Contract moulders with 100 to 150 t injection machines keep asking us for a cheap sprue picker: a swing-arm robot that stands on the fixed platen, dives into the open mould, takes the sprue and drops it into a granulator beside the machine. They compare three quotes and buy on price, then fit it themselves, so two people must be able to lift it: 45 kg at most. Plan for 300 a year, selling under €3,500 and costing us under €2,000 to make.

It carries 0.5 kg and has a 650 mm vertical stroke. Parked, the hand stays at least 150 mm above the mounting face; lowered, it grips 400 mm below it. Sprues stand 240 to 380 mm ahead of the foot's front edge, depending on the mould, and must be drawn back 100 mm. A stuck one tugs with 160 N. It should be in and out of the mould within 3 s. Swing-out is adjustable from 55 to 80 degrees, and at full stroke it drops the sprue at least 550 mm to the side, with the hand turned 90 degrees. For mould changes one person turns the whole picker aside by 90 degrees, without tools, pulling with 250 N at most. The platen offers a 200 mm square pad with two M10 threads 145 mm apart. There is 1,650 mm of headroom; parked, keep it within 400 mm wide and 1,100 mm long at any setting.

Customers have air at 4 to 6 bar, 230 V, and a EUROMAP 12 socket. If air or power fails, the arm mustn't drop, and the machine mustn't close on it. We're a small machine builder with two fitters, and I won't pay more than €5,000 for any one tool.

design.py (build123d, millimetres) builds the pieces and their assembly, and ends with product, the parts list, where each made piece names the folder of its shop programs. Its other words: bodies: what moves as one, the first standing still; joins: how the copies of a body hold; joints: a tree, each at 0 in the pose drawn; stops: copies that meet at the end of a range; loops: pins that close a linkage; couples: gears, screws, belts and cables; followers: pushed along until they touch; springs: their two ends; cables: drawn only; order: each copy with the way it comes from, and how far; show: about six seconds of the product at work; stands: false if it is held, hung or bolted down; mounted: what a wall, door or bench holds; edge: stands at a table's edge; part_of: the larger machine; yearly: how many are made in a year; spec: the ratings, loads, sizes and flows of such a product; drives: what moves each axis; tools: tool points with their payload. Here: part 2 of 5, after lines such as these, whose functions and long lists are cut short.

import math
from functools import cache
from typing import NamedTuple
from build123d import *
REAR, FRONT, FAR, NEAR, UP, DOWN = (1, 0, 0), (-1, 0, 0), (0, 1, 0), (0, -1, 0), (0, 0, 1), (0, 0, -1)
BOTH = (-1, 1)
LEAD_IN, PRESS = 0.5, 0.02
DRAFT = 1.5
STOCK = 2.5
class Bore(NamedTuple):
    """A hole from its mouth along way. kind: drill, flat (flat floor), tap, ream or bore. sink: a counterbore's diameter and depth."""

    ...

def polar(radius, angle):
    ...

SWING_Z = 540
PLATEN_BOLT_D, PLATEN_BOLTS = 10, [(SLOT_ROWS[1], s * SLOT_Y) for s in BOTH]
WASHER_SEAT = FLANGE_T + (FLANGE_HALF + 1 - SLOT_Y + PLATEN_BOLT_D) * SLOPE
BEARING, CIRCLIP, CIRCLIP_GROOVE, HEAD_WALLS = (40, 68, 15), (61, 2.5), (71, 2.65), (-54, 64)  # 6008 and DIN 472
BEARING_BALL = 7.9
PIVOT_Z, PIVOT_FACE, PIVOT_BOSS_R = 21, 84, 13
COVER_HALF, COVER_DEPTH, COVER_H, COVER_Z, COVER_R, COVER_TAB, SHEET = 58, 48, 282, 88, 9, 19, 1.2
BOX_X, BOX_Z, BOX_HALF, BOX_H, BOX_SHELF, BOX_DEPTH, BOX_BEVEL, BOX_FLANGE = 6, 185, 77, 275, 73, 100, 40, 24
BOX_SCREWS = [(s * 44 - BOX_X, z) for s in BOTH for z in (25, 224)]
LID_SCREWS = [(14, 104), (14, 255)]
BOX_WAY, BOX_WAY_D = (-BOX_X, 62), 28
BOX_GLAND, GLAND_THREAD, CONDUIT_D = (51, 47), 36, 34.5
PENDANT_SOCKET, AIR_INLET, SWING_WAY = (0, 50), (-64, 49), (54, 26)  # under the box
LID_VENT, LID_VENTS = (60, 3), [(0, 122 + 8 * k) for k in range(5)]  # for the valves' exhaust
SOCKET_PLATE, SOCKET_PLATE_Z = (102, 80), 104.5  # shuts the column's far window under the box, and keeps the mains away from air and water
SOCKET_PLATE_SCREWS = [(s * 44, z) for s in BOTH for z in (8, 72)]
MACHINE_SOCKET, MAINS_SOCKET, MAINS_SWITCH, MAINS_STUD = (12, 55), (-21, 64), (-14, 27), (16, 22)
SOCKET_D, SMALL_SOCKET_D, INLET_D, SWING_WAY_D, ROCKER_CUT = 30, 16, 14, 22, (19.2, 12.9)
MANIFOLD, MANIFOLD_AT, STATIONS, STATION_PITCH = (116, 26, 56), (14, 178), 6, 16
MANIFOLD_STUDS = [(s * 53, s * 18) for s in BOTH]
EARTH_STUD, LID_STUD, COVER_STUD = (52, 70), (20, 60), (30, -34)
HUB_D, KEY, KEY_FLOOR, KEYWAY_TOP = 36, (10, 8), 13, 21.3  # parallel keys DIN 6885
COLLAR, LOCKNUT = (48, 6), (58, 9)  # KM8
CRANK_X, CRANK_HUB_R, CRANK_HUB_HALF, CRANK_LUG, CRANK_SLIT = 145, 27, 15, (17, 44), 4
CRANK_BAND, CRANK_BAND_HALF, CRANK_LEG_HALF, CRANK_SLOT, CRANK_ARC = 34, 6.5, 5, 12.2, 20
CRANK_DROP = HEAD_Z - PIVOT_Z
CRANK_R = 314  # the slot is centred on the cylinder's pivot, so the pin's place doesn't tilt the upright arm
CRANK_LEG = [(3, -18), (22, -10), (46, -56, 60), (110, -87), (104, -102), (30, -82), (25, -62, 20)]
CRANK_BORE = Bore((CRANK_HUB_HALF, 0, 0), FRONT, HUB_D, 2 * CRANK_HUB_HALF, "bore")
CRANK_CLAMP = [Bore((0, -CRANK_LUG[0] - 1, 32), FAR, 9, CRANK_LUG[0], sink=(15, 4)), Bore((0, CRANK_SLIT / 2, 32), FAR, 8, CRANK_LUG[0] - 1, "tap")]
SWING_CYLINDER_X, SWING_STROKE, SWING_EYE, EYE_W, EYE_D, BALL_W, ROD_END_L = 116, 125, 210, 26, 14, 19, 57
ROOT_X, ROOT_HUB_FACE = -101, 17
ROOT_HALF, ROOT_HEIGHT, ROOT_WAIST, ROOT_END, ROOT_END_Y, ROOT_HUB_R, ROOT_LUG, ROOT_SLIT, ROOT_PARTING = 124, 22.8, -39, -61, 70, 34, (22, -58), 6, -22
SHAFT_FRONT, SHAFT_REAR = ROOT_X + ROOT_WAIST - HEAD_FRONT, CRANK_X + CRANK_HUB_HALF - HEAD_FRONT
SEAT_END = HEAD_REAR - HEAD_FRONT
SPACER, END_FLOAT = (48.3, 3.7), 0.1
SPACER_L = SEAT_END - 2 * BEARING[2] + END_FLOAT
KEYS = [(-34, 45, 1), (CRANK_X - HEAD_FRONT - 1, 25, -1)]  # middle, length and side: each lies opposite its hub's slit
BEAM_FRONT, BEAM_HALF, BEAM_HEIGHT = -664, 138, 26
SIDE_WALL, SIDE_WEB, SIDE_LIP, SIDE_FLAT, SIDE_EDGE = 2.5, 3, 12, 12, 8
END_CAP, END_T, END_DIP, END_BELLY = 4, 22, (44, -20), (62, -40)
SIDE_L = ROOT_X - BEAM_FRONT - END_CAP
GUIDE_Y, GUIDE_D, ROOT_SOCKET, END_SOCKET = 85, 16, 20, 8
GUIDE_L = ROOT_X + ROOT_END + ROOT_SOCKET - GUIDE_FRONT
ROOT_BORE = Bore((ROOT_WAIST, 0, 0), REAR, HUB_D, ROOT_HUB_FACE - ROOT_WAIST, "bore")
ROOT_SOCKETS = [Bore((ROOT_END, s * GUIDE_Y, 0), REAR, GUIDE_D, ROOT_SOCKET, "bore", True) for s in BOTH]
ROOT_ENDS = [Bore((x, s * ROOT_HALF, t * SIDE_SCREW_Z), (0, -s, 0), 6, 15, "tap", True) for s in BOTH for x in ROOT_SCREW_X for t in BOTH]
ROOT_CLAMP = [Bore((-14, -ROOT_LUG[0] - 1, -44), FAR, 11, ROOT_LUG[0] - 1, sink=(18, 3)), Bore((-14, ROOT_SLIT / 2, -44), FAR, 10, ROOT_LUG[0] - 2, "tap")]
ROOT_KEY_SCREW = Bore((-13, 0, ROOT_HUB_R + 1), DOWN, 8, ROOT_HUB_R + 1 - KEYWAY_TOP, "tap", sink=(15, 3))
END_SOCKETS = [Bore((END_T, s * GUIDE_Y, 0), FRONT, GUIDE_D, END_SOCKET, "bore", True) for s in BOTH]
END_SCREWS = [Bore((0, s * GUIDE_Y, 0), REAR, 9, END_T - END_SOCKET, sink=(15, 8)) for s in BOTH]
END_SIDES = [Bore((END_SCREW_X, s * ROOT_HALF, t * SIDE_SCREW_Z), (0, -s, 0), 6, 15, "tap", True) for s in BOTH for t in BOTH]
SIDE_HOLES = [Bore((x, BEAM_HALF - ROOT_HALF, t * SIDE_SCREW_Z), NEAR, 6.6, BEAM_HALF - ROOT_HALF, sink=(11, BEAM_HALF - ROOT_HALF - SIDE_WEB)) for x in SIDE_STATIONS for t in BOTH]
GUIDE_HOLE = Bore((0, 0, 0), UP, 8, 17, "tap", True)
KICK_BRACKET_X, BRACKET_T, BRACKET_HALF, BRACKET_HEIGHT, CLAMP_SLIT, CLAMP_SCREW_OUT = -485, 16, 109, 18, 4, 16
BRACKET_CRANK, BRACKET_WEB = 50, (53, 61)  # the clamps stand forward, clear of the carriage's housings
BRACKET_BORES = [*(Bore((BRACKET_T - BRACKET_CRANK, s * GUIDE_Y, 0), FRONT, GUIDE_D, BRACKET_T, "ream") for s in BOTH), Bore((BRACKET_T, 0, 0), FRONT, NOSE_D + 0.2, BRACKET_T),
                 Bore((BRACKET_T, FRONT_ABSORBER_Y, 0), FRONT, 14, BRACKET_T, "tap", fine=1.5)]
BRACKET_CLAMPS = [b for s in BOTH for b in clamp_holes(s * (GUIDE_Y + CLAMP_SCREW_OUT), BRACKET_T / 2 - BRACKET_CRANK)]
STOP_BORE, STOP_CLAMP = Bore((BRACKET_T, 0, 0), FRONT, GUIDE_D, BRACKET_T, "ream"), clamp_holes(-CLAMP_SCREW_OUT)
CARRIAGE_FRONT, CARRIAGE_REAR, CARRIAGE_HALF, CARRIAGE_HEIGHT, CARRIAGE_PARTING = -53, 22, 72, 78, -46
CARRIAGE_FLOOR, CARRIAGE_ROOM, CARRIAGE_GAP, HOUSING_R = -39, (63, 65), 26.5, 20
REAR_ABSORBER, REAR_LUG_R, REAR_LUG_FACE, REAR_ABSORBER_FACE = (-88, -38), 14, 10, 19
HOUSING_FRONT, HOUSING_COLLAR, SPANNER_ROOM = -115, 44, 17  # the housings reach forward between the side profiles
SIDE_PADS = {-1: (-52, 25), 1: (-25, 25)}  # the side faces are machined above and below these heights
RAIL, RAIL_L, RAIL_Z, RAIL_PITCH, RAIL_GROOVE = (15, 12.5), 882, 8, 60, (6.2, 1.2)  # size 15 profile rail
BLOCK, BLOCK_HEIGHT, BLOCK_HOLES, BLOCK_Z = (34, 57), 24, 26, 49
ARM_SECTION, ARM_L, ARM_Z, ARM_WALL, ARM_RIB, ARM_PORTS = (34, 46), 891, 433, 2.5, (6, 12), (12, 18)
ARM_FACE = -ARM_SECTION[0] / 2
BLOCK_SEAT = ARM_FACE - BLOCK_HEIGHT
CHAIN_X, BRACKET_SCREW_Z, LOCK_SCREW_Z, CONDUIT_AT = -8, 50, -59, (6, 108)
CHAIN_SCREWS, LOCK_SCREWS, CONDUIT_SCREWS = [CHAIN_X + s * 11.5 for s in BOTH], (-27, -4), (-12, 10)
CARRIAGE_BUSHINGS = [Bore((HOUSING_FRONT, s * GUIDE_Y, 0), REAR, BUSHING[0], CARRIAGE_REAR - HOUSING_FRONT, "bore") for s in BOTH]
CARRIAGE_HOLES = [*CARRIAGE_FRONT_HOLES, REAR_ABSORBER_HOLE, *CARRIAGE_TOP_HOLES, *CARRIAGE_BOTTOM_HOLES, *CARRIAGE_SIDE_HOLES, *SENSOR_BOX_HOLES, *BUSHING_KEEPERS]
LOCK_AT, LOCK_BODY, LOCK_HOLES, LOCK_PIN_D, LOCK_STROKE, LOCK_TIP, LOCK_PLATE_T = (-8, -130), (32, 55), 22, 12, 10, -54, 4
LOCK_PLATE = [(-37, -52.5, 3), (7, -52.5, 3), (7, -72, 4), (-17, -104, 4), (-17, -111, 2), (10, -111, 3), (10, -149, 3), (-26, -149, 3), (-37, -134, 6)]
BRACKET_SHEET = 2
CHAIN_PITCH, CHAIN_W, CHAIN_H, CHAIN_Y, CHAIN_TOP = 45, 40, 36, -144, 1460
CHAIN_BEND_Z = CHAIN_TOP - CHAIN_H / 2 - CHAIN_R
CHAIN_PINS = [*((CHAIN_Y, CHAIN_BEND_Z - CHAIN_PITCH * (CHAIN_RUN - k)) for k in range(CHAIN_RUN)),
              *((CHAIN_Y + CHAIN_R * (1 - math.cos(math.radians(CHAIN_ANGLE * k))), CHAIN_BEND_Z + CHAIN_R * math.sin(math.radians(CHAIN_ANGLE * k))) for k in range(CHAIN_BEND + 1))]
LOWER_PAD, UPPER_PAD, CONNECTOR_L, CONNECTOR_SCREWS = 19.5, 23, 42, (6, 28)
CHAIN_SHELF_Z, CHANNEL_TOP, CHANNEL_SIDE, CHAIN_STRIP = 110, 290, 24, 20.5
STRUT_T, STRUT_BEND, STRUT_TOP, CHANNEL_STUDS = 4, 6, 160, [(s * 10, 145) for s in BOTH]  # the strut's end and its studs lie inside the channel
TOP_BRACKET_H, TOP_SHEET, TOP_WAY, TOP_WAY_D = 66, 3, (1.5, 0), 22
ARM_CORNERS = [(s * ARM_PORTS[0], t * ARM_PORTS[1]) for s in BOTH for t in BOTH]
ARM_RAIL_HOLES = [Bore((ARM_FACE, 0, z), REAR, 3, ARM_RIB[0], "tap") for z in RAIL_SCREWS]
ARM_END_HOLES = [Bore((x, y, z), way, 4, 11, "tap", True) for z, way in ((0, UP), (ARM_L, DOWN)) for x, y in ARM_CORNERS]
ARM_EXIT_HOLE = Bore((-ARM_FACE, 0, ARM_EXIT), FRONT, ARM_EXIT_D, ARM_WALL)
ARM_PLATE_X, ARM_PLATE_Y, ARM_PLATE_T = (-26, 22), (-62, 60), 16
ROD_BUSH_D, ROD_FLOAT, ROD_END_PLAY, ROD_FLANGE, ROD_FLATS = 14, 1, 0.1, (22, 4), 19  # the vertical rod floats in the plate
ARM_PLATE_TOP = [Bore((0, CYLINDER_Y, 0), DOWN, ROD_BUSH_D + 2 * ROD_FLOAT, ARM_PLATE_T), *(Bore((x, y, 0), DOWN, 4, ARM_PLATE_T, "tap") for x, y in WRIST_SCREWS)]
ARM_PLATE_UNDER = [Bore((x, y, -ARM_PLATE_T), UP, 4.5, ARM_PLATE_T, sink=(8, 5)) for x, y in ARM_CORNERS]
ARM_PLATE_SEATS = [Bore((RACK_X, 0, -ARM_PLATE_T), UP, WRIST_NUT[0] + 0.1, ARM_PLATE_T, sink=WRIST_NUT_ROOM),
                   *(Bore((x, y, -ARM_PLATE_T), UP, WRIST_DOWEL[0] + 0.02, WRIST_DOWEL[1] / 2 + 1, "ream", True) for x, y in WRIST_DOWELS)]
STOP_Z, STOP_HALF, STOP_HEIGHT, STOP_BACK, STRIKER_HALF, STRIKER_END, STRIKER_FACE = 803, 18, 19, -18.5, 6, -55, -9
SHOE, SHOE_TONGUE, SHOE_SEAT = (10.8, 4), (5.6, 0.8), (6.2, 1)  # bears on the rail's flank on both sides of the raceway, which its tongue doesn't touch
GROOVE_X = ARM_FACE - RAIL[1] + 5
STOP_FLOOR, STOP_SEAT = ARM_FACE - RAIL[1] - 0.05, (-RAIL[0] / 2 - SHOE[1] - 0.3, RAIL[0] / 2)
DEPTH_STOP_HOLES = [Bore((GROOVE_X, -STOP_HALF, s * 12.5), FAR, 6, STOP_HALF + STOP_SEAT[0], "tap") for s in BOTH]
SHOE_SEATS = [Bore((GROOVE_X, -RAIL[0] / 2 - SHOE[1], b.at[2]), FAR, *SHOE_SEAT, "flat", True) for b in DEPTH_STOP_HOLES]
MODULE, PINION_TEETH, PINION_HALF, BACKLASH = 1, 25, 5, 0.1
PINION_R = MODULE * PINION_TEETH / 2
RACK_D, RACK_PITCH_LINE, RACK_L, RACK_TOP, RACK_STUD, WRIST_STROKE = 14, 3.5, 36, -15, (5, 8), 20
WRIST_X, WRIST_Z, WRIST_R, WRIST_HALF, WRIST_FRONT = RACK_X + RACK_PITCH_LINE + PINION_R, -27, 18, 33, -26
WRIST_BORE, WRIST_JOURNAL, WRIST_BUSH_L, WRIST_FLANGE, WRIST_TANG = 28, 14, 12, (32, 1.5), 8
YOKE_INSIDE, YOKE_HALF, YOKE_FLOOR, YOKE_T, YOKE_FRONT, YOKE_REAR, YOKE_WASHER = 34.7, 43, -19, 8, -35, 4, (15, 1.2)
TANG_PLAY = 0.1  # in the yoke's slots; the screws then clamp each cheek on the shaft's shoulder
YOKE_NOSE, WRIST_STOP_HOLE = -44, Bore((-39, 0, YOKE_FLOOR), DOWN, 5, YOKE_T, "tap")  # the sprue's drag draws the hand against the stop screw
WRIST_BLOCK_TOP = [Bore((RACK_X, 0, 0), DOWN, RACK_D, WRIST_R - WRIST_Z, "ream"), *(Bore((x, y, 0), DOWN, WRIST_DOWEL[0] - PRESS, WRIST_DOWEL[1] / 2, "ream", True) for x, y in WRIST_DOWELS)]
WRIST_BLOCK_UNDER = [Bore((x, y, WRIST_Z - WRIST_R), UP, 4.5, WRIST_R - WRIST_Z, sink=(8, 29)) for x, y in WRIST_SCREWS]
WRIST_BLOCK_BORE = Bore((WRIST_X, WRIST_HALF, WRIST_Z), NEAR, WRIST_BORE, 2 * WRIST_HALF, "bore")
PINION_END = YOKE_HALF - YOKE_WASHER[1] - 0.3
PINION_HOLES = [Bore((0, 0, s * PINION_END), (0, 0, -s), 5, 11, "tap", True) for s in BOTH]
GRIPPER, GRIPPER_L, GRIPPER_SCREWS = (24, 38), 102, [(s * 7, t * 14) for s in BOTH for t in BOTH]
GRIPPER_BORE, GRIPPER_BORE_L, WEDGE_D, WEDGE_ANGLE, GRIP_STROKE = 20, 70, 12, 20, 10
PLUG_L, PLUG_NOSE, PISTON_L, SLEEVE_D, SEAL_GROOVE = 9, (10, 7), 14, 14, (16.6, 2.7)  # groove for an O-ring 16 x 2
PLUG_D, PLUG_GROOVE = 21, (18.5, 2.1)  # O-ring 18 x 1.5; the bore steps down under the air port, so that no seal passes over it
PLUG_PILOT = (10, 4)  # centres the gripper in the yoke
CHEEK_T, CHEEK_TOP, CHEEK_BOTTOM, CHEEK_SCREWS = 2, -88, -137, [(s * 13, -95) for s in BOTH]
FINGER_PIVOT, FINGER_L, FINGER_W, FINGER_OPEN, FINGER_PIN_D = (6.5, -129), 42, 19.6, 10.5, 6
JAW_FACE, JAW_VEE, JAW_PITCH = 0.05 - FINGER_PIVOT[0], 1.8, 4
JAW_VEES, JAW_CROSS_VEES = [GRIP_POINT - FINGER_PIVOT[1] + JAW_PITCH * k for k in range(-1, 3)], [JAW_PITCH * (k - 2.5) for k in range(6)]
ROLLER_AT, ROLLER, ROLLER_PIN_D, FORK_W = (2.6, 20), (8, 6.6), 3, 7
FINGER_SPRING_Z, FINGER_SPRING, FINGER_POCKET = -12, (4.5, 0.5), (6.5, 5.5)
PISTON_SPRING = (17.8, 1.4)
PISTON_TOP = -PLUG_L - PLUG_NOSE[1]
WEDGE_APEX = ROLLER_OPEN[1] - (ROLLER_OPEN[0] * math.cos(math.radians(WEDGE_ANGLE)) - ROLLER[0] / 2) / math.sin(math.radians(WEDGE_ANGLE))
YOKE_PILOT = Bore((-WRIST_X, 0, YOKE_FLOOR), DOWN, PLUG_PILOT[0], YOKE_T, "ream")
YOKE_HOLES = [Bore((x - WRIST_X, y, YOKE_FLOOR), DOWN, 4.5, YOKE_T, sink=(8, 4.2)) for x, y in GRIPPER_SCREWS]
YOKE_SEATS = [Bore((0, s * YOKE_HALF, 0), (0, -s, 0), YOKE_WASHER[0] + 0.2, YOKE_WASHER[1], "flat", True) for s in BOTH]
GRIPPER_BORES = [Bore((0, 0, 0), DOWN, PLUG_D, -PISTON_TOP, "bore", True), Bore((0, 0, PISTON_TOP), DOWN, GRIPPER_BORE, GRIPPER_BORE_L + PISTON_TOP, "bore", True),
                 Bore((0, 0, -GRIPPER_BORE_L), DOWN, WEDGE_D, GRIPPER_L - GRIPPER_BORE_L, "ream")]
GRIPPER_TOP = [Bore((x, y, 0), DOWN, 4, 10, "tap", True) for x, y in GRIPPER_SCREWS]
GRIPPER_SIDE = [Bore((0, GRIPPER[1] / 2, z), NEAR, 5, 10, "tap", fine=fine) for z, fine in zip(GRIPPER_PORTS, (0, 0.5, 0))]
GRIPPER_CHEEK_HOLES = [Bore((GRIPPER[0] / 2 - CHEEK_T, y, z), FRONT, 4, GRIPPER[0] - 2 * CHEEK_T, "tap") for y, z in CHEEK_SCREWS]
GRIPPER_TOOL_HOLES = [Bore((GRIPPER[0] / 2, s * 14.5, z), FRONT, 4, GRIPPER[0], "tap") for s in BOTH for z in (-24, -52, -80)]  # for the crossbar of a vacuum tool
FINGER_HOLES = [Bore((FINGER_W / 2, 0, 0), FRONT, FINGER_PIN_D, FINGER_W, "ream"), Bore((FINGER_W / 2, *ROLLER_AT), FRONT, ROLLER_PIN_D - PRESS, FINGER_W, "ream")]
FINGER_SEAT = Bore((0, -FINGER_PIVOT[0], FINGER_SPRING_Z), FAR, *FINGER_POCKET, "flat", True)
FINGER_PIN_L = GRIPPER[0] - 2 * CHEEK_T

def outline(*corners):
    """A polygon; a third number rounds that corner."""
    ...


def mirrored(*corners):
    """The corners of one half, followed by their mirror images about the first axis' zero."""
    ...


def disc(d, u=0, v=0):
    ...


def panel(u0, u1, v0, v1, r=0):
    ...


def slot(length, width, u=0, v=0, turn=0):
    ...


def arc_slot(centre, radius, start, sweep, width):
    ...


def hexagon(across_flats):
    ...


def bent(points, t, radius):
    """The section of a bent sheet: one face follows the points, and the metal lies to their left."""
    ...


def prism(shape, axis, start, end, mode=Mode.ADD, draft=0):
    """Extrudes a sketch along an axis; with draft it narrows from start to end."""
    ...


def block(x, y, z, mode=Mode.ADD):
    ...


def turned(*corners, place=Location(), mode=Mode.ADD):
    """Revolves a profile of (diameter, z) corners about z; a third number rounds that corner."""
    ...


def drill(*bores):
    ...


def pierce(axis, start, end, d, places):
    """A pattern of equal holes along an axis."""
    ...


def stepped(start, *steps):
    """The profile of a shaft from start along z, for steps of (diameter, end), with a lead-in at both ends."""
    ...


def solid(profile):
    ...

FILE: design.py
def make_socket_plate():
    """Its origin is on the column's far face, under its middle."""
    with BuildPart() as part:
        prism(panel(-SOCKET_PLATE[0] / 2, SOCKET_PLATE[0] / 2, 0, SOCKET_PLATE[1], 3), "y", 0, SHEET)
        for size, places in ((4.5, SOCKET_PLATE_SCREWS), (4, [MAINS_STUD]), (SOCKET_D + 0.3, [MACHINE_SOCKET]), (SMALL_SOCKET_D + 0.3, [MAINS_SOCKET])):
            pierce("y", 0, SHEET, size, places)
        prism(panel(*(at + s * size / 2 for at, size in zip(MAINS_SWITCH, ROCKER_CUT) for s in BOTH)), "y", 0, SHEET, Mode.SUBTRACT)
    return part.part


BOX_STUDS = [(MANIFOLD_AT[0] + x, MANIFOLD_AT[1] + z) for x, z in MANIFOLD_STUDS]


def make_valve_box():
    """Its origin is on the column's far face, under the middle of the box."""
    w, h, t = BOX_HALF, BOX_H, SHEET
    with BuildPart() as part:
        prism(bent([(BOX_SHELF, h), (0, h), (0, 0), (BOX_SHELF, 0)], t, t), "x", 2 * t - w, w - 2 * t)
        prism(bent([(-w, BOX_FLANGE), (-w, 0), (w, 0), (w, BOX_FLANGE)], t, t), "z", 8, h - 8)
        for size, places in ((5.5, BOX_SCREWS), (4, [*BOX_STUDS, EARTH_STUD]), (BOX_WAY_D, [BOX_WAY])):
            pierce("y", 0, t, size, places)
        pierce("x", -w, w, 5.4, LID_SCREWS)
        pierce("z", h - t, h, GLAND_THREAD + 0.4, [BOX_GLAND])
        for size, places in ((SMALL_SOCKET_D + 0.3, [PENDANT_SOCKET]), (INLET_D + 0.3, [AIR_INLET]), (SWING_WAY_D, [SWING_WAY])):
            pierce("z", 0, t, size, places)
    return part.part


def make_valve_lid():
    w, h, d, t = BOX_HALF + SHEET, BOX_H, BOX_DEPTH, SHEET
    cheek = outline((1, 0, 2), (BOX_SHELF, 0), (d - 4, BOX_BEVEL - 4), (d - 4, h - BOX_BEVEL + 4), (BOX_SHELF, h), (1, h, 2))
    with BuildPart() as part:
        prism(bent([(w, d - 8), (w, d), (-w, d), (-w, d - 8)], t, t), "z", BOX_BEVEL + 3, h - BOX_BEVEL - 3)
        prism(bent([(BOX_SHELF + 2, 0), (d, BOX_BEVEL), (d, h - BOX_BEVEL), (BOX_SHELF + 2, h)], t, t), "x", 2 * t - w, w - 2 * t)
        for s in BOTH:
            prism(cheek, "x", s * BOX_HALF, s * w)
        pierce("x", -w, w, 4.5, LID_SCREWS)
        pierce("y", d - t, d, 4, [LID_STUD])
        for at in LID_VENTS:
            prism(slot(*LID_VENT, *at), "y", d - t, d, Mode.SUBTRACT)
    return part.part


# ---- Swing drive ----
SHAFT_SEATS = (BEARING[0] + 0.01, BEARING[0] - 0.02)  # 40 k5 in front; 40 g6 at the rear, where the ring slides on and the nut clamps it
SHAFT_THREAD = (SEAT_END + 1, SEAT_END + 12)
SWING_SHAFT = stepped(SHAFT_FRONT, (HUB_D - 0.02, -COLLAR[1]), (COLLAR[0], 0), (SHAFT_SEATS[0], BEARING[2] + 3), (BEARING[0] - 1, SEAT_END - BEARING[2] - 3), (SHAFT_SEATS[1], SHAFT_THREAD[0] - 3),
                      (37.6, SHAFT_THREAD[0]), (BEARING[0], SHAFT_THREAD[1]), (37.6, SHAFT_REAR - 2 * CRANK_HUB_HALF), (HUB_D - 0.02, SHAFT_REAR))


def make_swing_shaft():
    """Along z, from the face of its collar that bears on the front bearing; the keyways look along x and -x."""
    with BuildPart() as part:
        turned(*solid(SWING_SHAFT))
        for z, length, side in KEYS:
            prism(slot(length, KEY[0], 0, z, 90), "x", side * KEY_FLOOR, side * HUB_D, Mode.SUBTRACT)
    return part.part


def make_bearing_spacer():
    """Of aluminium pipe, so that it grows with the column."""
    return ring(SPACER[0], SPACER[0] - 2 * SPACER[1], 0, SPACER_L)


def crank_arc(width):
    return arc_slot((0, -CRANK_DROP), CRANK_R, 90 - CRANK_ARC, 2 * CRANK_ARC, width)


def slit_hub(radius, lug_half, lug_end, corner):
    """A round hub with the lug of its clamp."""
    with BuildSketch() as shape:
        Circle(radius)
        add(panel(-lug_half, lug_half, *sorted((0, lug_end)), corner))
        fillet([v for v in shape.vertices() if abs(abs(v.X) - lug_half) < 0.01 and abs(math.hypot(v.X, v.Y) - radius) < 0.01], 5)
    return shape.sketch


@cache
def crank_pattern():
    """Parted at x = 0, with stock on the hub's and the band's faces, and on the lug for the gate."""
    with BuildPart() as part:
        for s in BOTH:
            prism(slit_hub(CRANK_HUB_R, CRANK_LUG[0], CRANK_LUG[1] + 2, 7), "x", 0, s * (CRANK_HUB_HALF + 2), draft=DRAFT)
            prism(crank_arc(CRANK_BAND), "x", 0, s * (CRANK_BAND_HALF + 2), draft=DRAFT)
            for side in BOTH:
                prism(outline(*[(side * u, *rest) for u, *rest in CRANK_LEG]), "x", 0, s * CRANK_LEG_HALF, draft=5)
        fillet([e for e in part.edges() if abs(abs(e.center().X) - CRANK_LEG_HALF) < 0.01 and abs(math.hypot(e.center().Y, e.center().Z) - CRANK_HUB_R) < 1], 2.5)
    return part.part


def keyway(side=1):
    return panel(-KEY[0] / 2, KEY[0] / 2, *sorted((0, side * KEYWAY_TOP)))


def make_crank():
    with BuildPart() as part:
        add(crank_pattern())
        for s in BOTH:
            block((s * CRANK_HUB_HALF, s * 30), (-40, 40), (-40, 60), Mode.SUBTRACT)
            block((s * CRANK_BAND_HALF, s * 30), (-140, 140), (-140, -50), Mode.SUBTRACT)
        block((-20, 20), (-20, 20), (CRANK_LUG[1], 60), Mode.SUBTRACT)
        prism(crank_arc(CRANK_SLOT), "x", -20, 20, Mode.SUBTRACT)
        prism(keyway(-1), "x", -20, 20, Mode.SUBTRACT)
        block((-20, 20), (-CRANK_SLIT / 2, CRANK_SLIT / 2), (0, 60), Mode.SUBTRACT)
        drill(CRANK_BORE, CRANK_BORE.reversed(), *CRANK_CLAMP)
    return part.part


PIN_SPACER = CRANK_X - CRANK_BAND_HALF - SWING_CYLINDER_X - BALL_W / 2
BALL_END = -PIN_SPACER - BALL_W + 0.2
CRANK_PIN_THREADS = [(10, BALL_END - 16, BALL_END - 2.5), (12, 9, 31)]
CRANK_PIN = stepped(BALL_END - 16, (10, BALL_END - 2.5), (7.8, BALL_END), (EYE_D - 0.02, -PIN_SPACER), (26, 0), (12, 6), (9.6, 9), (12, 31))
PIVOT_COLLAR = SWING_CYLINDER_X - EYE_W / 2 - 0.2 - PIVOT_FACE
EYE_END = PIVOT_COLLAR + EYE_W + 0.4
PIVOT_PIN_THREADS = [(12, -18, -3), (10, EYE_END + 2.5, EYE_END + 16)]
PIVOT_PIN = stepped(-18, (12, -3), (9.6, 0), (24, PIVOT_COLLAR), (EYE_D - 0.05, EYE_END), (7.8, EYE_END + 2.5), (10, EYE_END + 16))
CRANK_PIN_FLATS, PIVOT_PIN_FLATS = (22, -PIN_SPACER, -2), (19, 4, PIVOT_COLLAR)  # for a spanner: across, from, to


def pin_with_flats(profile, size, start, end):
    with BuildPart() as part:
        turned(*solid(profile))
        for s in BOTH:
            block((s * size / 2, s * 20), (-20, 20), (start, end), Mode.SUBTRACT)
    return part.part


def make_crank_pin():
    return pin_with_flats(CRANK_PIN, *CRANK_PIN_FLATS)


def make_pivot_pin():
    return pin_with_flats(PIVOT_PIN, *PIVOT_PIN_FLATS)


# ---- Beam and kick ----
@cache
def root_pattern():
    """Its origin is on the swing axis, in the rear face of the bar. Stock on the ends, the socket faces and the hub."""
    half, parting = ROOT_HALF + STOCK + 0.5, ROOT_PARTING
    with BuildPart() as part:
        for end in (0, ROOT_END - 2):
            prism(panel(-half, half, -ROOT_HEIGHT, ROOT_HEIGHT, 3), "x", parting, end, draft=1)
        waist = outline((ROOT_END - 5, -ROOT_END_Y - 4), (ROOT_WAIST + 2, -ROOT_END_Y + 6, 8), (ROOT_WAIST + 2, ROOT_END_Y - 6, 8), (ROOT_END - 5, ROOT_END_Y + 4))
        prism(waist, "z", -30, 30, Mode.SUBTRACT)
        for end in (ROOT_HUB_FACE + 2, ROOT_WAIST - 2):
            prism(slit_hub(ROOT_HUB_R, *ROOT_LUG, 6), "x", parting, end, draft=DRAFT)
        on_hub = lambda v: abs(math.hypot(v.Y, v.Z) - ROOT_HUB_R) < 2 and abs(v.Z) < ROOT_HEIGHT + 1 and ROOT_WAIST < v.X < 1
        fillet([e for e in part.edges() if all(map(on_hub, (e.center(), *e.vertices()))) and e.length > 3], 2.5)
    return part.part


def make_beam_root():
    with BuildPart() as part:
        add(root_pattern())
        block((ROOT_END, ROOT_HUB_FACE), (-ROOT_HALF, ROOT_HALF), (-80, 60), Mode.INTERSECT)
        block((ROOT_END, ROOT_WAIST), (-45, 45), (-80, 60), Mode.SUBTRACT)
        prism(keyway(), "x", ROOT_END, ROOT_HUB_FACE, Mode.SUBTRACT)
        block((ROOT_END, ROOT_HUB_FACE), (-ROOT_SLIT / 2, ROOT_SLIT / 2), (-80, 0), Mode.SUBTRACT)
        drill(ROOT_BORE, ROOT_BORE.reversed(), *ROOT_SOCKETS, *ROOT_ENDS, *ROOT_CLAMP, ROOT_KEY_SCREW)
    return part.part


def side_section():
    """Across x, from the face that bears on the root: a closed, faceted chamber outside and two lips inside."""
    out, h, t = BEAM_HALF - ROOT_HALF, BEAM_HEIGHT, SIDE_WALL
    half = [(0, h - t, 0.5), (-SIDE_LIP, h - t, 0.5), (-SIDE_LIP, h, 0.5), (SIDE_EDGE, h, 2), (out, SIDE_FLAT, 4)]
    room = [(SIDE_WEB, h - t, 0.5), (SIDE_EDGE - 1.4, h - t, 0.5), (out - t + 0.3, SIDE_FLAT - 0.5, 2)]
    with BuildSketch() as shape:
        add(outline(*half, *[(u, -v, r) for u, v, r in reversed(half)]))
        add(outline(*room, *[(u, -v, r) for u, v, r in reversed(room)]), mode=Mode.SUBTRACT)
    return shape.sketch


def make_side_profile():
    with BuildPart() as part:
        prism(side_section(), "x", 0, SIDE_L)
        drill(*SIDE_HOLES)
    return part.part


def end_plate_outline(*ends):
    """Across x: the dip lets the kick cylinder's tail through when it is set forward."""
    (dip_y, dip_z), (belly_y, belly_z) = END_DIP, END_BELLY
    return outline(*mirrored((belly_y - 22, belly_z, 30), (belly_y + 4, -BEAM_HEIGHT, 20), *ends, (dip_y + 4, BEAM_HEIGHT, 5), (dip_y, dip_z, 14)))


def make_end_plate():
    h, tongue = BEAM_HEIGHT, BEAM_HEIGHT - SIDE_WALL - 0.4
    with BuildPart() as part:
        prism(end_plate_outline((ROOT_HALF + SIDE_EDGE, -h, 2), (BEAM_HALF, -SIDE_FLAT, 4), (BEAM_HALF, SIDE_FLAT, 4), (ROOT_HALF + SIDE_EDGE, h, 2)), "x", 0, END_T)
        for s in BOTH:
            seat = [(ROOT_HALF - 26, h + 6), (ROOT_HALF - 20, tongue, 7), (ROOT_HALF, tongue, 1)]
            notch = [*seat, *[(u, -v, *r) for u, v, *r in reversed(seat)], (BEAM_HALF + 5, -h - 6), (BEAM_HALF + 5, h + 6)]
            prism(outline(*[(s * u, *rest) for u, *rest in notch]), "x", END_CAP, END_T, Mode.SUBTRACT)
        drill(*END_SOCKETS, *END_SCREWS, *END_SIDES)
    return part.part


GUIDE_SHAFT = stepped(0, (GUIDE_D - 0.02, GUIDE_L))  # 16 g6 for the ball bushings, hardened and ground as sold


def make_guide_shaft():
    with BuildPart() as part:
        turned(*solid(GUIDE_SHAFT))
        drill(GUIDE_HOLE)
    return part.part


def make_kick_bracket():
    """Carries the kick cylinder and the front absorber, and clamps on both guide shafts."""
    with BuildPart() as part:
        prism(panel(-BRACKET_HALF, BRACKET_HALF, -BRACKET_HEIGHT, BRACKET_HEIGHT, 2), "x", -BRACKET_CRANK, BRACKET_T)
        block((-BRACKET_CRANK, 0), (-BRACKET_WEB[0], BRACKET_WEB[0]), (-BRACKET_HEIGHT, BRACKET_HEIGHT), Mode.SUBTRACT)
        for s in BOTH:
            block((BRACKET_T - BRACKET_CRANK, BRACKET_T), (s * BRACKET_WEB[1], s * BRACKET_HALF), (-BRACKET_HEIGHT, BRACKET_HEIGHT), Mode.SUBTRACT)
            block((-BRACKET_CRANK, BRACKET_T), (s * GUIDE_Y, s * BRACKET_HALF), (-CLAMP_SLIT / 2, CLAMP_SLIT / 2), Mode.SUBTRACT)
        drill(*BRACKET_BORES, *BRACKET_CLAMPS)
    return part.part


def kick_stop_outline():
    out, h, low = GUIDE_Y - BRACKET_HALF, BRACKET_HEIGHT, REAR_ABSORBER[1] - 10
    return outline((13, h, 4), (out, h, 2), (out, -h, 2), (-11, -h, 4.5), (-11, low, 4), (8, low, 4), (13, -h, 10))


def make_kick_stop():
    """Clamps on the near guide shaft; its paddle meets the rear absorber."""
    with BuildPart() as part:
        prism(kick_stop_outline(), "x", 0, BRACKET_T)
        block((0, BRACKET_T), (GUIDE_Y - BRACKET_HALF, 0), (-CLAMP_SLIT / 2, CLAMP_SLIT / 2), Mode.SUBTRACT)
        drill(STOP_BORE, *STOP_CLAMP)
    return part.part


# ---- Carriage and its brackets ----
@cache
def carriage_pattern():
    """A channel round the arm with a shelf at each corner and a housing on each side, parted in its front wall."""
    y, z = CARRIAGE_HALF + STOCK + 0.7, CARRIAGE_HEIGHT + STOCK + 0.7
    room_y, room_z = CARRIAGE_ROOM
    depth = CARRIAGE_REAR + 2 - CARRIAGE_FLOOR
    grow = depth * math.tan(math.radians(DRAFT))
    quarter = [(CARRIAGE_GAP + grow, z + 10), (CARRIAGE_GAP + grow, room_z + grow, 3), (room_y + grow, room_z + grow, 6)]
    room = outline(*mirrored(*[(u, -v, *r) for u, v, *r in quarter], *reversed(quarter)))
    r, out, low = HOUSING_R + 1, GUIDE_Y + HOUSING_R + 1, REAR_ABSORBER[1] - REAR_LUG_R
    body = outline((y, -z, 5), (y, -r, 3), (out, -r, r - 1), (out, r, r - 1), (y, r, 3), (y, z, 5), (-y, z, 5), (-y, r, 3), (-out, r, r - 1), (2 - out, low, REAR_LUG_R), (-y, low, 3), (-y, -z, 5))
    with BuildPart() as part:
        for end in (CARRIAGE_FRONT - 2, CARRIAGE_REAR + 2):
            prism(body, "x", CARRIAGE_PARTING, end, draft=1)
        prism(room, "x", CARRIAGE_REAR + 2, CARRIAGE_FLOOR, Mode.SUBTRACT, DRAFT)
        fillet([e for e in part.edges() if abs(e.center().X - CARRIAGE_FLOOR) < 0.01 and abs(e.center().Z) < z - 1], 2.5)
        for s in BOTH:
            prism(disc(2 * HOUSING_R, s * GUIDE_Y), "x", CARRIAGE_FRONT, HOUSING_FRONT - 2, draft=1)
    return part.part


def rear_lug_relief():
    """Room for a socket on the rear absorber's lock nut."""
    y, z = (at + SPANNER_ROOM for at in REAR_ABSORBER)
    return outline((-115, z), (y, z, 8), (y, -90), (-115, -90))


def carriage_front():
    """What is machined of the front: all but a collar round each housing."""
    with BuildSketch() as shape:
        add(panel(-120, 120, -90, 90))
        for s in BOTH:
            add(disc(HOUSING_COLLAR, s * GUIDE_Y), mode=Mode.SUBTRACT)
    return shape.sketch


def make_carriage():
    with BuildPart() as part:
        add(carriage_pattern())
        block((HOUSING_FRONT, CARRIAGE_REAR), (-120, 120), (-CARRIAGE_HEIGHT, CARRIAGE_HEIGHT), Mode.INTERSECT)
        prism(carriage_front(), "x", HOUSING_FRONT, CARRIAGE_FRONT, Mode.SUBTRACT)
        block((BLOCK_SEAT, 0), (-BLOCK[0] / 2 - 2, BLOCK[0] / 2 + 2), (-90, 90), Mode.SUBTRACT)
        for s, (low, high) in SIDE_PADS.items():
            for z in ((-90, low), (high, 90)):
                block((-60, 30), (s * CARRIAGE_HALF, s * 120), z, Mode.SUBTRACT)
        prism(rear_lug_relief(), "x", REAR_LUG_FACE, CARRIAGE_REAR, Mode.SUBTRACT)
        drill(*CARRIAGE_HOLES, *(b.reversed() for b in CARRIAGE_BUSHINGS))
    return part.part


LOCK_BOLTS = [(LOCK_AT[0] + s * LOCK_HOLES / 2, LOCK_AT[1] + t * LOCK_HOLES / 2) for s in BOTH for t in BOTH]


def make_lock_plate():
    with BuildPart() as part:
        prism(outline(*LOCK_PLATE), "z", 0, LOCK_PLATE_T)
        for d, places in ((5.5, [(x, LOCK_SCREW_Z) for x in LOCK_SCREWS]), (4.5, LOCK_BOLTS), (LOCK_PIN_D + 1, [LOCK_AT])):
            pierce("z", 0, LOCK_PLATE_T, d, places)
    return part.part


CHANNEL_Y = CHAIN_Y - LOWER_PAD - BRACKET_SHEET
CHANNEL_SCREWS = [(s * CONNECTOR_SCREWS[0], CHAIN_PINS[0][1] - SWING_Z - CONNECTOR_SCREWS[1]) for s in BOTH]


def make_chain_strut():
    """Steps out from the carriage, and carries the chain's channel."""
    t, face, shelf = STRUT_T, CHANNEL_Y + BRACKET_SHEET + STRUT_T, CHAIN_SHELF_Z + STRUT_T
    with BuildPart() as part:
        prism(bent([(-CARRIAGE_HALF, BRACKET_SCREW_Z - 12), (-CARRIAGE_HALF, shelf), (face, shelf), (face, STRUT_TOP)], t, STRUT_BEND), "x", -CHAIN_STRIP, CHAIN_STRIP)
        pierce("y", -CARRIAGE_HALF - t, -CARRIAGE_HALF, 5.5, [(x - CHAIN_X, BRACKET_SCREW_Z) for x in CHAIN_SCREWS])
        pierce("y", face - t, face, 4.5, CHANNEL_STUDS)
    return part.part


def make_chain_channel():
    """Backs the chain's upright run, and holds its fixed end."""
    t, z = BRACKET_SHEET, CHANNEL_SCREWS[0][1]
    w, side = CHAIN_STRIP + 2 * t + 0.5, CHANNEL_Y + CHANNEL_SIDE
    with BuildPart() as part:
        prism(bent([(-w, side), (-w, CHANNEL_Y), (w, CHANNEL_Y), (w, side)], t, t), "z", CHAIN_SHELF_Z + 8, CHANNEL_TOP)
        prism(outline((side, CHANNEL_TOP - 44), (side, CHANNEL_TOP), (side - 10, CHANNEL_TOP)), "x", -30, 30, Mode.SUBTRACT)
        pierce("y", CHANNEL_Y, CHANNEL_Y + t, 4.5, [*CHANNEL_SCREWS, *((s * 10, z - 10) for s in BOTH)])
        pierce("y", CHANNEL_Y, CHANNEL_Y + t, 4, CHANNEL_STUDS)
        prism(slot(26, 6, 0, z + 10), "y", CHANNEL_Y, CHANNEL_Y + t, Mode.SUBTRACT)
    return part.part


def make_conduit_bracket():
    t, (x, y) = BRACKET_SHEET, CONDUIT_AT
    with BuildPart() as part:
        prism(bent([(y + 27, CARRIAGE_HEIGHT), (CARRIAGE_HALF, CARRIAGE_HEIGHT), (CARRIAGE_HALF, BRACKET_SCREW_Z - 12)], t, t), "x", x - 28, x + 28)
        pierce("y", CARRIAGE_HALF, CARRIAGE_HALF + t, 5.5, [(u, BRACKET_SCREW_Z) for u in CONDUIT_SCREWS])
        pierce("z", CARRIAGE_HEIGHT - t, CARRIAGE_HEIGHT, GLAND_THREAD + 0.4, [CONDUIT_AT])
    return part.part


TOP_PAD_Y = CHAIN_PINS[-1][0] - UPPER_PAD
TOP_SCREWS = [(CHAIN_X + s * CONNECTOR_SCREWS[0], CHAIN_BEND_Z - CONNECTOR_SCREWS[1] - ARM_Z - ARM_L) for s in BOTH]


def make_top_bracket():
    """Caps the arm's profile and its rail, and holds the moving end of the chain."""
    t, x0, x1, h = TOP_SHEET, CHAIN_X - CHAIN_STRIP, CHAIN_X + CHAIN_STRIP, TOP_BRACKET_H
    half_x, half_y = (size / 2 for size in ARM_SECTION)
    with BuildPart() as part:
        prism(bent([(TOP_PAD_Y - t, h), (TOP_PAD_Y - t, 0), (-half_y - 12, 0)], t, t), "x", x0, x1)
        prism(outline((x0, -half_y - 12), (x1, -half_y - 12), (half_x + 1, -half_y - 2), (half_x + 1, half_y + 1, 2), (-half_x - 1, half_y + 1, 2), (x0, STOP_HALF, 2)), "z", 0, t)
        for x, s in ((x0, 1), (x1, -1)):
            prism(outline((x, h - 9), (x, h), (x + s * 12, h)), "y", TOP_PAD_Y - t, TOP_PAD_Y, Mode.SUBTRACT)
        pierce("y", TOP_PAD_Y - t, TOP_PAD_Y, 4.5, TOP_SCREWS)
        pierce("z", 0, t, 4.5, ARM_CORNERS)
        pierce("z", 0, t, TOP_WAY_D, [TOP_WAY])
    return part.part


# ---- Arm ----
def arm_section():
    """A tube with a rib behind the rail and a boss in each corner for the end screws."""
    x, y = (size / 2 - ARM_WALL for size in ARM_SECTION)
    bx, by = (at - 4.3 for at in ARM_PORTS)
    rib_x, rib_y = ARM_FACE + ARM_RIB[0], ARM_RIB[1] / 2
    half = [(x, by, 1), (bx, by, 4), (bx, y, 1), (-bx, y, 1), (-bx, by, 4), (-x, by, 1), (-x, rib_y + 2, 1), (rib_x, rib_y - 1, 1)]
    with BuildSketch() as shape:
        RectangleRounded(*ARM_SECTION, 2)
        add(outline(*half, *[(u, -v, r) for u, v, r in reversed(half)]), mode=Mode.SUBTRACT)
    return shape.sketch

def make_arm_profile():
    with BuildPart() as part:
        prism(arm_section(), "z", 0, ARM_L)
        drill(*ARM_RAIL_HOLES, *ARM_END_HOLES, ARM_EXIT_HOLE)
    return part.part


def make_arm_plate():
    (x0, x1), (y0, y1) = ARM_PLATE_X, ARM_PLATE_Y
    with BuildPart() as part:
        prism(outline((x0, y0, 4), (x1, y0, 4), (x1, y1 - 14, 6), (12, y1, 6), (-12, y1, 6), (x0, y1 - 22, 6)), "z", -ARM_PLATE_T, 0)
        drill(*ARM_PLATE_TOP, *ARM_PLATE_UNDER, *ARM_PLATE_SEATS)
    return part.part


ROD_BUSH_L = ARM_PLATE_T + ROD_END_PLAY
ROD_BUSH = stepped(-ROD_FLANGE[1], (ROD_FLANGE[0], 0), (ROD_BUSH_D, ROD_BUSH_L))
ROD_BUSH_THREAD = Bore((0, 0, ROD_BUSH_L), DOWN, 10, ROD_BUSH_L + ROD_FLANGE[1], "tap", fine=1.25)


def make_rod_bush():
    """The rod's nut and washer lock on its end, so that the arm's plate lies free between them and the flange."""
    with BuildPart() as part:
        add(pin_with_flats(ROD_BUSH, ROD_FLATS, -ROD_FLANGE[1], 0))
        drill(ROD_BUSH_THREAD)
    return part.part


def make_depth_stop():
    """Straddles the rail; two screws press a shoe against the rail's flank, and the striker meets the down absorber."""
    w, h, s = STOP_HALF, STOP_HEIGHT, STRIKER_HALF
    with BuildPart() as part:
        prism(outline((w, -h, 2), (w, h, 2), (-w, h, 2), (-w, s), (STRIKER_END, s, 2), (STRIKER_END, -s, 2), (-w, -s), (-w, -h, 2)), "x", BLOCK_SEAT, STRIKER_FACE)
        block((STOP_BACK, 0), (-ARM_SECTION[1] / 2 - 6, 30), (-30, 30), Mode.SUBTRACT)
        block((STOP_FLOOR, 0), STOP_SEAT, (-30, 30), Mode.SUBTRACT)
        drill(*DEPTH_STOP_HOLES)
    return part.part


def make_stop_shoe():
    """In the depth stop's coordinates. The screws' tips sit in its seats; its tongue keeps the loosened stop on the rail."""
    flank = -RAIL[0] / 2
    with BuildPart() as part:
        block((STOP_FLOOR + 0.15, STOP_FLOOR + 0.15 + SHOE[0]), (flank - SHOE[1], flank), (-STOP_HEIGHT, STOP_HEIGHT))
        block((GROOVE_X - SHOE_TONGUE[0] / 2, GROOVE_X + SHOE_TONGUE[0] / 2), (flank, flank + SHOE_TONGUE[1]), (-STOP_HEIGHT, STOP_HEIGHT))
        drill(*SHOE_SEATS)
    return part.part


# ---- Wrist ----
def make_wrist_block():
    """Its origin is on the arm's centre line, in its top face."""
    rear, low = WRIST_X + WRIST_R, WRIST_Z - WRIST_R
    with BuildPart() as part:
        prism(outline((WRIST_FRONT, 0), (WRIST_FRONT, low, 2), (rear, low, WRIST_R), (rear, -9, 8), (rear - 9, 0)), "y", -WRIST_HALF, WRIST_HALF)
        drill(*WRIST_BLOCK_TOP, *WRIST_BLOCK_UNDER, WRIST_BLOCK_BORE, WRIST_BLOCK_BORE.reversed())
    return part.part


def yoke_outline():
    low = YOKE_FLOOR - YOKE_T
    return outline((YOKE_NOSE, low, 2), (YOKE_REAR + 2, low, 6), (WRIST_R, -10, 12), (WRIST_R, WRIST_R, 13), (YOKE_FRONT, WRIST_R, 4), (YOKE_NOSE, YOKE_FLOOR, 4))


def tang_slot():
    """With a flared mouth."""
    with BuildSketch() as shape:
        add(slot(40, WRIST_TANG, 0, 10, 90))
        add(outline(*mirrored((WRIST_TANG / 2, WRIST_R - 2), (WRIST_TANG / 2 + 2, WRIST_R + 2), (WRIST_TANG / 2 + 2, 30))))
    return shape.sketch


def make_wrist_yoke():
    """Its origin is on the wrist axis. Each cheek is slotted to slide up over a tang of the pinion shaft."""
    with BuildPart() as part:
        prism(yoke_outline(), "y", -YOKE_HALF, YOKE_HALF)
        block((-50, 50), (-YOKE_INSIDE, YOKE_INSIDE), (YOKE_FLOOR, 30), Mode.SUBTRACT)
        prism(tang_slot(), "y", -YOKE_HALF, YOKE_HALF, Mode.SUBTRACT)
        drill(*YOKE_HOLES, *YOKE_SEATS, WRIST_STOP_HOLE, YOKE_PILOT)
    return part.part


def pinion_outline():
    """Involute teeth, 20 degrees, with one tooth on the x axis."""
    pressure = math.radians(20)
    base, root, tip = PINION_R * math.cos(pressure), PINION_R - 1.25 * MODULE, PINION_R + MODULE
    involute = lambda r: math.tan(a := math.acos(min(base / r, 1))) - a
    half = lambda r: math.degrees((math.pi * MODULE / 2 - BACKLASH) / (2 * PINION_R) + involute(PINION_R) - involute(r))
    step = 360 / PINION_TEETH
    with BuildSketch() as shape:
        with BuildLine():
            for k in range(PINION_TEETH):
                for s in BOTH:
                    Line(polar(root, k * step + s * half(root)), polar(base, k * step + s * half(base)))
                    ThreePointArc(*[polar(r, k * step + s * half(r)) for r in (base, PINION_R, tip)])
                Line(polar(tip, k * step - half(tip)), polar(tip, k * step + half(tip)))
                Line(polar(root, k * step + half(root)), polar(root, (k + 1) * step - half(root)))
        make_face()
    return shape.sketch


PINION_SHOULDER = WRIST_HALF - WRIST_BUSH_L - 0.1
PINION_BLANK = stepped(-PINION_END, (WRIST_JOURNAL - 0.04, -PINION_SHOULDER), (18, -PINION_HALF), (2 * (PINION_R + MODULE), PINION_HALF), (18, PINION_SHOULDER), (WRIST_JOURNAL - 0.04, PINION_END))
PINION_TANGS = (WRIST_TANG - TANG_PLAY, YOKE_INSIDE, PINION_END)


def make_pinion_shaft():
    with BuildPart() as part:
        turned(*solid(PINION_BLANK))
        prism(disc(40), "z", -PINION_HALF, PINION_HALF, Mode.SUBTRACT)
        prism(pinion_outline(), "z", -PINION_HALF, PINION_HALF)
        for s in BOTH:
            for end in BOTH:
                block((s * PINION_TANGS[0] / 2, s * 10), (-10, 10), (end * PINION_TANGS[1], end * PINION_TANGS[2]), Mode.SUBTRACT)
        drill(*PINION_HOLES)
    return part.part


RACK_BLANK = stepped(-RACK_L, (RACK_D - 0.05, 0), (3.8, 1.5), RACK_STUD)
RACK_MESH = WRIST_Z - ARM_PLATE_T - RACK_TOP
RACK_GAPS = [RACK_MESH + k * math.pi * MODULE for k in range(-2, 9)]


def make_rack():
    """A round plunger along z with teeth on a flat that looks along x; its stud screws into the wrist cylinder's rod."""
    line, lean, gap = RACK_PITCH_LINE, math.tan(math.radians(20)), (math.pi * MODULE / 2 + BACKLASH) / 2
    with BuildPart() as part:
        turned(*solid(RACK_BLANK))
        block((line + MODULE, 10), (-10, 10), (-RACK_L, 0), Mode.SUBTRACT)
        for z in RACK_GAPS:
            prism(outline(*[(line + depth, z + s * (gap + depth * lean)) for depth, s in ((-1.25 * MODULE, -1), (MODULE, -1), (MODULE, 1), (-1.25 * MODULE, 1))]), "y", -10, 10, Mode.SUBTRACT)
    return part.part


WRIST_BUSH = [(WRIST_BORE - 1, -WRIST_BUSH_L), (WRIST_BORE + 0.04, 1 - WRIST_BUSH_L), (WRIST_BORE + 0.04, 0), (WRIST_FLANGE[0], 0), WRIST_FLANGE]


def make_wrist_bush():
    with BuildPart() as part:
        turned((WRIST_JOURNAL, LEAD_IN - WRIST_BUSH_L), (WRIST_JOURNAL + 2 * LEAD_IN, -WRIST_BUSH_L), *WRIST_BUSH, (WRIST_JOURNAL, WRIST_FLANGE[1]))
    return part.part


# ---- Gripper ----
def make_gripper_body():
    x, y = (size / 2 for size in GRIPPER)
    with BuildPart() as part:
        block((-x, x), (-y, y), (-GRIPPER_L, 0))
        for s in BOTH:
            block((s * (x - CHEEK_T), s * x), (-y, y), (-GRIPPER_L, CHEEK_TOP), Mode.SUBTRACT)
        drill(*GRIPPER_BORES, *GRIPPER_TOP, *GRIPPER_SIDE, *GRIPPER_CHEEK_HOLES, *GRIPPER_TOOL_HOLES)
    return part.part


PLUG_SEAL, PISTON_SEAL = -PLUG_L / 2, -4.5
GRIPPER_PLUG = stepped(PISTON_TOP, (PLUG_NOSE[0], -PLUG_L), (PLUG_D - 0.06, PLUG_SEAL - PLUG_GROOVE[1] / 2), (PLUG_GROOVE[0], PLUG_SEAL + PLUG_GROOVE[1] / 2), (PLUG_D - 0.06, 0),
                       (PLUG_PILOT[0] - 0.04, PLUG_PILOT[1]))


def make_gripper_plug():
    with BuildPart() as part:
        turned(*solid(GRIPPER_PLUG))
    return part.part


def wedge_at(d):
    return d, WEDGE_APEX - PISTON_TOP + d / 2 / math.tan(math.radians(WEDGE_ANGLE))


SLEEVE_END = GRIP_STROKE - GRIPPER_BORE_L - PISTON_TOP  # the sleeve guides the spring and ends the stroke
WEDGE_TIP, WEDGE_ROOT = wedge_at(2), wedge_at(WEDGE_D + 1)
WEDGE_PISTON = stepped(WEDGE_TIP[1], (WEDGE_D - 0.05, SLEEVE_END), (SLEEVE_D, -PISTON_L), (GRIPPER_BORE - 0.08, PISTON_SEAL - SEAL_GROOVE[1] / 2),
                       (SEAL_GROOVE[0], PISTON_SEAL + SEAL_GROOVE[1] / 2), (GRIPPER_BORE - 0.08, 0))


def make_wedge_piston():
    """Each roller bears along its width on a flat of the wedge, which also keeps the piston from turning."""
    with BuildPart() as part:
        turned(*solid(WEDGE_PISTON))
        for s in BOTH:
            prism(outline(*[(s * d / 2, z) for d, z in (WEDGE_TIP, WEDGE_ROOT, (WEDGE_ROOT[0], WEDGE_TIP[1]))]), "x", -WEDGE_D, WEDGE_D, Mode.SUBTRACT)
    return part.part


FINGER_PINS = [(s * FINGER_PIVOT[0], FINGER_PIVOT[1]) for s in BOTH]


def make_cheek():
    y = GRIPPER[1] / 2
    with BuildPart() as part:
        prism(outline(*mirrored((y, CHEEK_BOTTOM, 9), (y, CHEEK_TOP - 0.3, 1))), "z", 0, CHEEK_T)
        pierce("z", 0, CHEEK_T, 4.5, CHEEK_SCREWS)
        pierce("z", 0, CHEEK_T, 3.2, FINGER_PINS)
    return part.part


FORK_FLOOR = ROLLER_AT[1] - ROLLER[0] / 2 - 4


def finger_outline():
    jaw, (ry, rz) = JAW_FACE, ROLLER_AT
    return outline((jaw, -FINGER_L, 0.5), (jaw + 4, -FINGER_L, 1.5), (6, -16, 20), (6.3, rz + 3.6, 3.4), (ry - 3.6, rz + 3.6, 3.4), (ry - 3.6, 9, 8), (-5.5, 3, 5), (-5.5, -20, 10), (jaw, -26, 10))


def make_finger():
    """Drawn shut, about its pivot: the toothed jaw looks to -y, and the fork above carries the roller."""
    jaw = JAW_FACE
    with BuildPart() as part:
        prism(finger_outline(), "x", -FINGER_W / 2, FINGER_W / 2)
        for z in JAW_VEES:
            prism(outline((jaw, z - JAW_VEE), (jaw + JAW_VEE, z), (jaw, z + JAW_VEE)), "x", -FINGER_W, FINGER_W, Mode.SUBTRACT)
        for x in JAW_CROSS_VEES:
            prism(outline((x - JAW_VEE, jaw), (x, jaw + JAW_VEE), (x + JAW_VEE, jaw)), "z", -FINGER_L - 1, JAW_VEES[-1], Mode.SUBTRACT)
        block((-FORK_W / 2, FORK_W / 2), (-10, 10), (FORK_FLOOR, 30), Mode.SUBTRACT)
        drill(*FINGER_HOLES, FINGER_SEAT)
    return part.part


FINGER_PIN = stepped(0, (FINGER_PIN_D - 0.04, FINGER_PIN_L))
FINGER_PIN_THREAD = Bore((0, 0, FINGER_PIN_L), DOWN, 3, FINGER_PIN_L, "tap")


def make_finger_pin():
    with BuildPart() as part:
        turned(*solid(FINGER_PIN))
        drill(FINGER_PIN_THREAD)
    return part.part


ROLLER_PROFILE, ROLLER_BORE = stepped(0, ROLLER), Bore((0, 0, ROLLER[1]), DOWN, ROLLER_PIN_D + 0.05, ROLLER[1], "ream")


def make_roller():
    with BuildPart() as part:
        turned(*solid(ROLLER_PROFILE))
        drill(ROLLER_BORE)
    return part.part


def ring(outer, inner, start, end):
    with BuildPart() as part:
        turned((inner, start), (outer, start), (outer, end), (inner, end))
    return part.part


PISTON_SPRING_L = GRIPPER_BORE_L + PISTON_TOP - PISTON_L
POCKET_FLOOR = FINGER_POCKET[1] - FINGER_PIVOT[0]
SPRING_SEAT = (FINGER_PIVOT[0] + POCKET_FLOOR * math.cos(math.radians(FINGER_OPEN)) - FINGER_SPRING_Z * math.sin(math.radians(FINGER_OPEN)) - FINGER_SPRING[0] / 2 * math.tan(math.radians(FINGER_OPEN)),
               FINGER_PIVOT[1] + POCKET_FLOOR * math.sin(math.radians(FINGER_OPEN)) + FINGER_SPRING_Z * math.cos(math.radians(FINGER_OPEN)))


def make_piston_spring():
    return ring(PISTON_SPRING[0], PISTON_SPRING[0] - 2 * PISTON_SPRING[1], 0, PISTON_SPRING_L)


def make_finger_spring():
    return ring(FINGER_SPRING[0], FINGER_SPRING[0] - 2 * FINGER_SPRING[1], 0, 2 * SPRING_SEAT[0])


# ---- Standard parts ----
CAP_HEADS = {3: (5.5, 3, 2.5), 4: (7, 4, 3), 5: (8.5, 5, 4), 6: (10, 6, 5), 8: (13, 8, 6), 10: (16, 10, 8)}
BUTTON_HEADS = {3: (5.7, 1.65, 2), 4: (7.6, 2.2, 2.5), 5: (9.5, 2.75, 3)}
NUTS = {"ISO4032 M4": (4, 7, 3.2), "ISO4035 M5": (5, 8, 2.5), "ISO4035 M10x1.25": (10, 16, 5), "ISO4035 M12x1": (12, 18, 6),
        "ISO4035 M14x1.5": (14, 21, 7), "ISO4035 M20x1.5": (20, 30, 10)}
LOCK_NUTS = {10: (16, 8.4, 11.4), 12: (18, 10.8, 14.4)}
WASHERS = {10: (20, 10.5, 2), 12: (24, 13, 2.5), 16: (30, 17, 3)}
HEX_HEADS = {10: (16, 6.4)}
PLATEN_GRIP = WASHER_SEAT + WASHERS[PLATEN_BOLT_D][2]


def shank(d, length):
    tip = min(0.12 * d, 0.6)
    return (0, -length), (d - 2 * tip, -length), (d, tip - length), (d, 0)


@cache
def make_cap_screw(d, length):
    head, high, key = CAP_HEADS[d]
    with BuildPart() as part:
        turned(*shank(d, length), (head, 0), (head, 0.9 * high), (0.9 * head, high), (0, high))
        prism(hexagon(key), "z", 0.45 * high, high, Mode.SUBTRACT)
    return part.part


@cache
def make_button_screw(d, length):
    head, high, key = BUTTON_HEADS[d]
    with BuildPart() as part:
        turned(*shank(d, length), (head, 0), (head, 0.15 * high), (0.91 * head, 0.4 * high), (0.66 * head, high), (0, high))
        prism(hexagon(key), "z", 0.4 * high, high, Mode.SUBTRACT)
    return part.part


def make_set_screw(d, length):
    with BuildPart() as part:
        turned(*shank(d, length), (0, 0))
        prism(hexagon(d / 2), "z", -2, 0, Mode.SUBTRACT)
    return part.part


def hex_head(across_flats, start, end):
    with BuildPart() as part:
        prism(hexagon(across_flats), "z", start, end)
        edge = 0.062 * across_flats
        turned((0, start), (across_flats, start), (1.16 * across_flats, start + edge), (1.16 * across_flats, end - edge), (across_flats, end), (0, end), mode=Mode.INTERSECT)
    return part.part


def make_platen_bolt():
    across_flats, high = HEX_HEADS[PLATEN_BOLT_D]
    with BuildPart() as part:
        prism(disc(PLATEN_BOLT_D), "z", -PLATEN_GRIP, 0)
        add(hex_head(across_flats, 0, high))
    return part.part


@cache
def make_nut(d, across_flats, high):
    with BuildPart() as part:
        add(hex_head(across_flats, 0, high))
        prism(disc(d), "z", 0, high, Mode.SUBTRACT)
    return part.part


def make_lock_nut(d):
    across_flats, hexagon_h, high = LOCK_NUTS[d]
    with BuildPart() as part:
        add(make_nut(d, across_flats, hexagon_h))
        turned((d, hexagon_h), (0.94 * across_flats, hexagon_h), (0.94 * across_flats, high - 1.1), (0.8 * across_flats, high), (d, high))
    return part.part


def make_washer(d):
    return ring(*WASHERS[d][:2], 0, WASHERS[d][2])


def make_dowel(d, length):
    with BuildPart() as part:
        turned((0, 0), (0.8 * d, 0), (d, d / 10), (d, length - d / 10), (0.8 * d, length), (0, length))
    return part.part


def make_stud(length):
    with BuildPart() as part:
        turned((0, 0), (4, 0), (4, length - 0.48), (3.1, length), (0, length))
    return part.part


def make_clinch_nut():
    with BuildPart() as part:
        turned((4, -0.9), (5.4, -0.9), (5.4, 0), (7.9, 0), (7.9, 2), (4, 2))
    return part.part


def make_o_ring(outside, cord):
    with BuildPart() as part:
        Torus((outside - cord) / 2, cord / 2)
    return part.part


def make_key(length):
    with BuildPart() as part:
        prism(slot(length, KEY[0], 0, 0, 90), "x", 0, KEY[1])
    return part.part


def ball_track(d):
    return Pos(0, 0, BEARING[2] / 2) * Solid.make_torus((BEARING[0] + BEARING[1]) / 4, d / 2)


def make_bearing_outer():
    bore, outside, wide = BEARING
    with BuildPart() as part:
        turned((bore + 9.2, 0.6), (outside - 7, 0.6), (outside - 7, 0), (outside, 0, 1), (outside, wide, 1), (outside - 7, wide), (outside - 7, wide - 0.6), (bore + 9.2, wide - 0.6))
        add(ball_track(BEARING_BALL + 0.06), mode=Mode.SUBTRACT)
    return part.part


def make_bearing_inner():
    with BuildPart() as part:
        add(ring(BEARING[0] + 9, BEARING[0], 0, BEARING[2]))
        add(ball_track(BEARING_BALL))
    return part.part
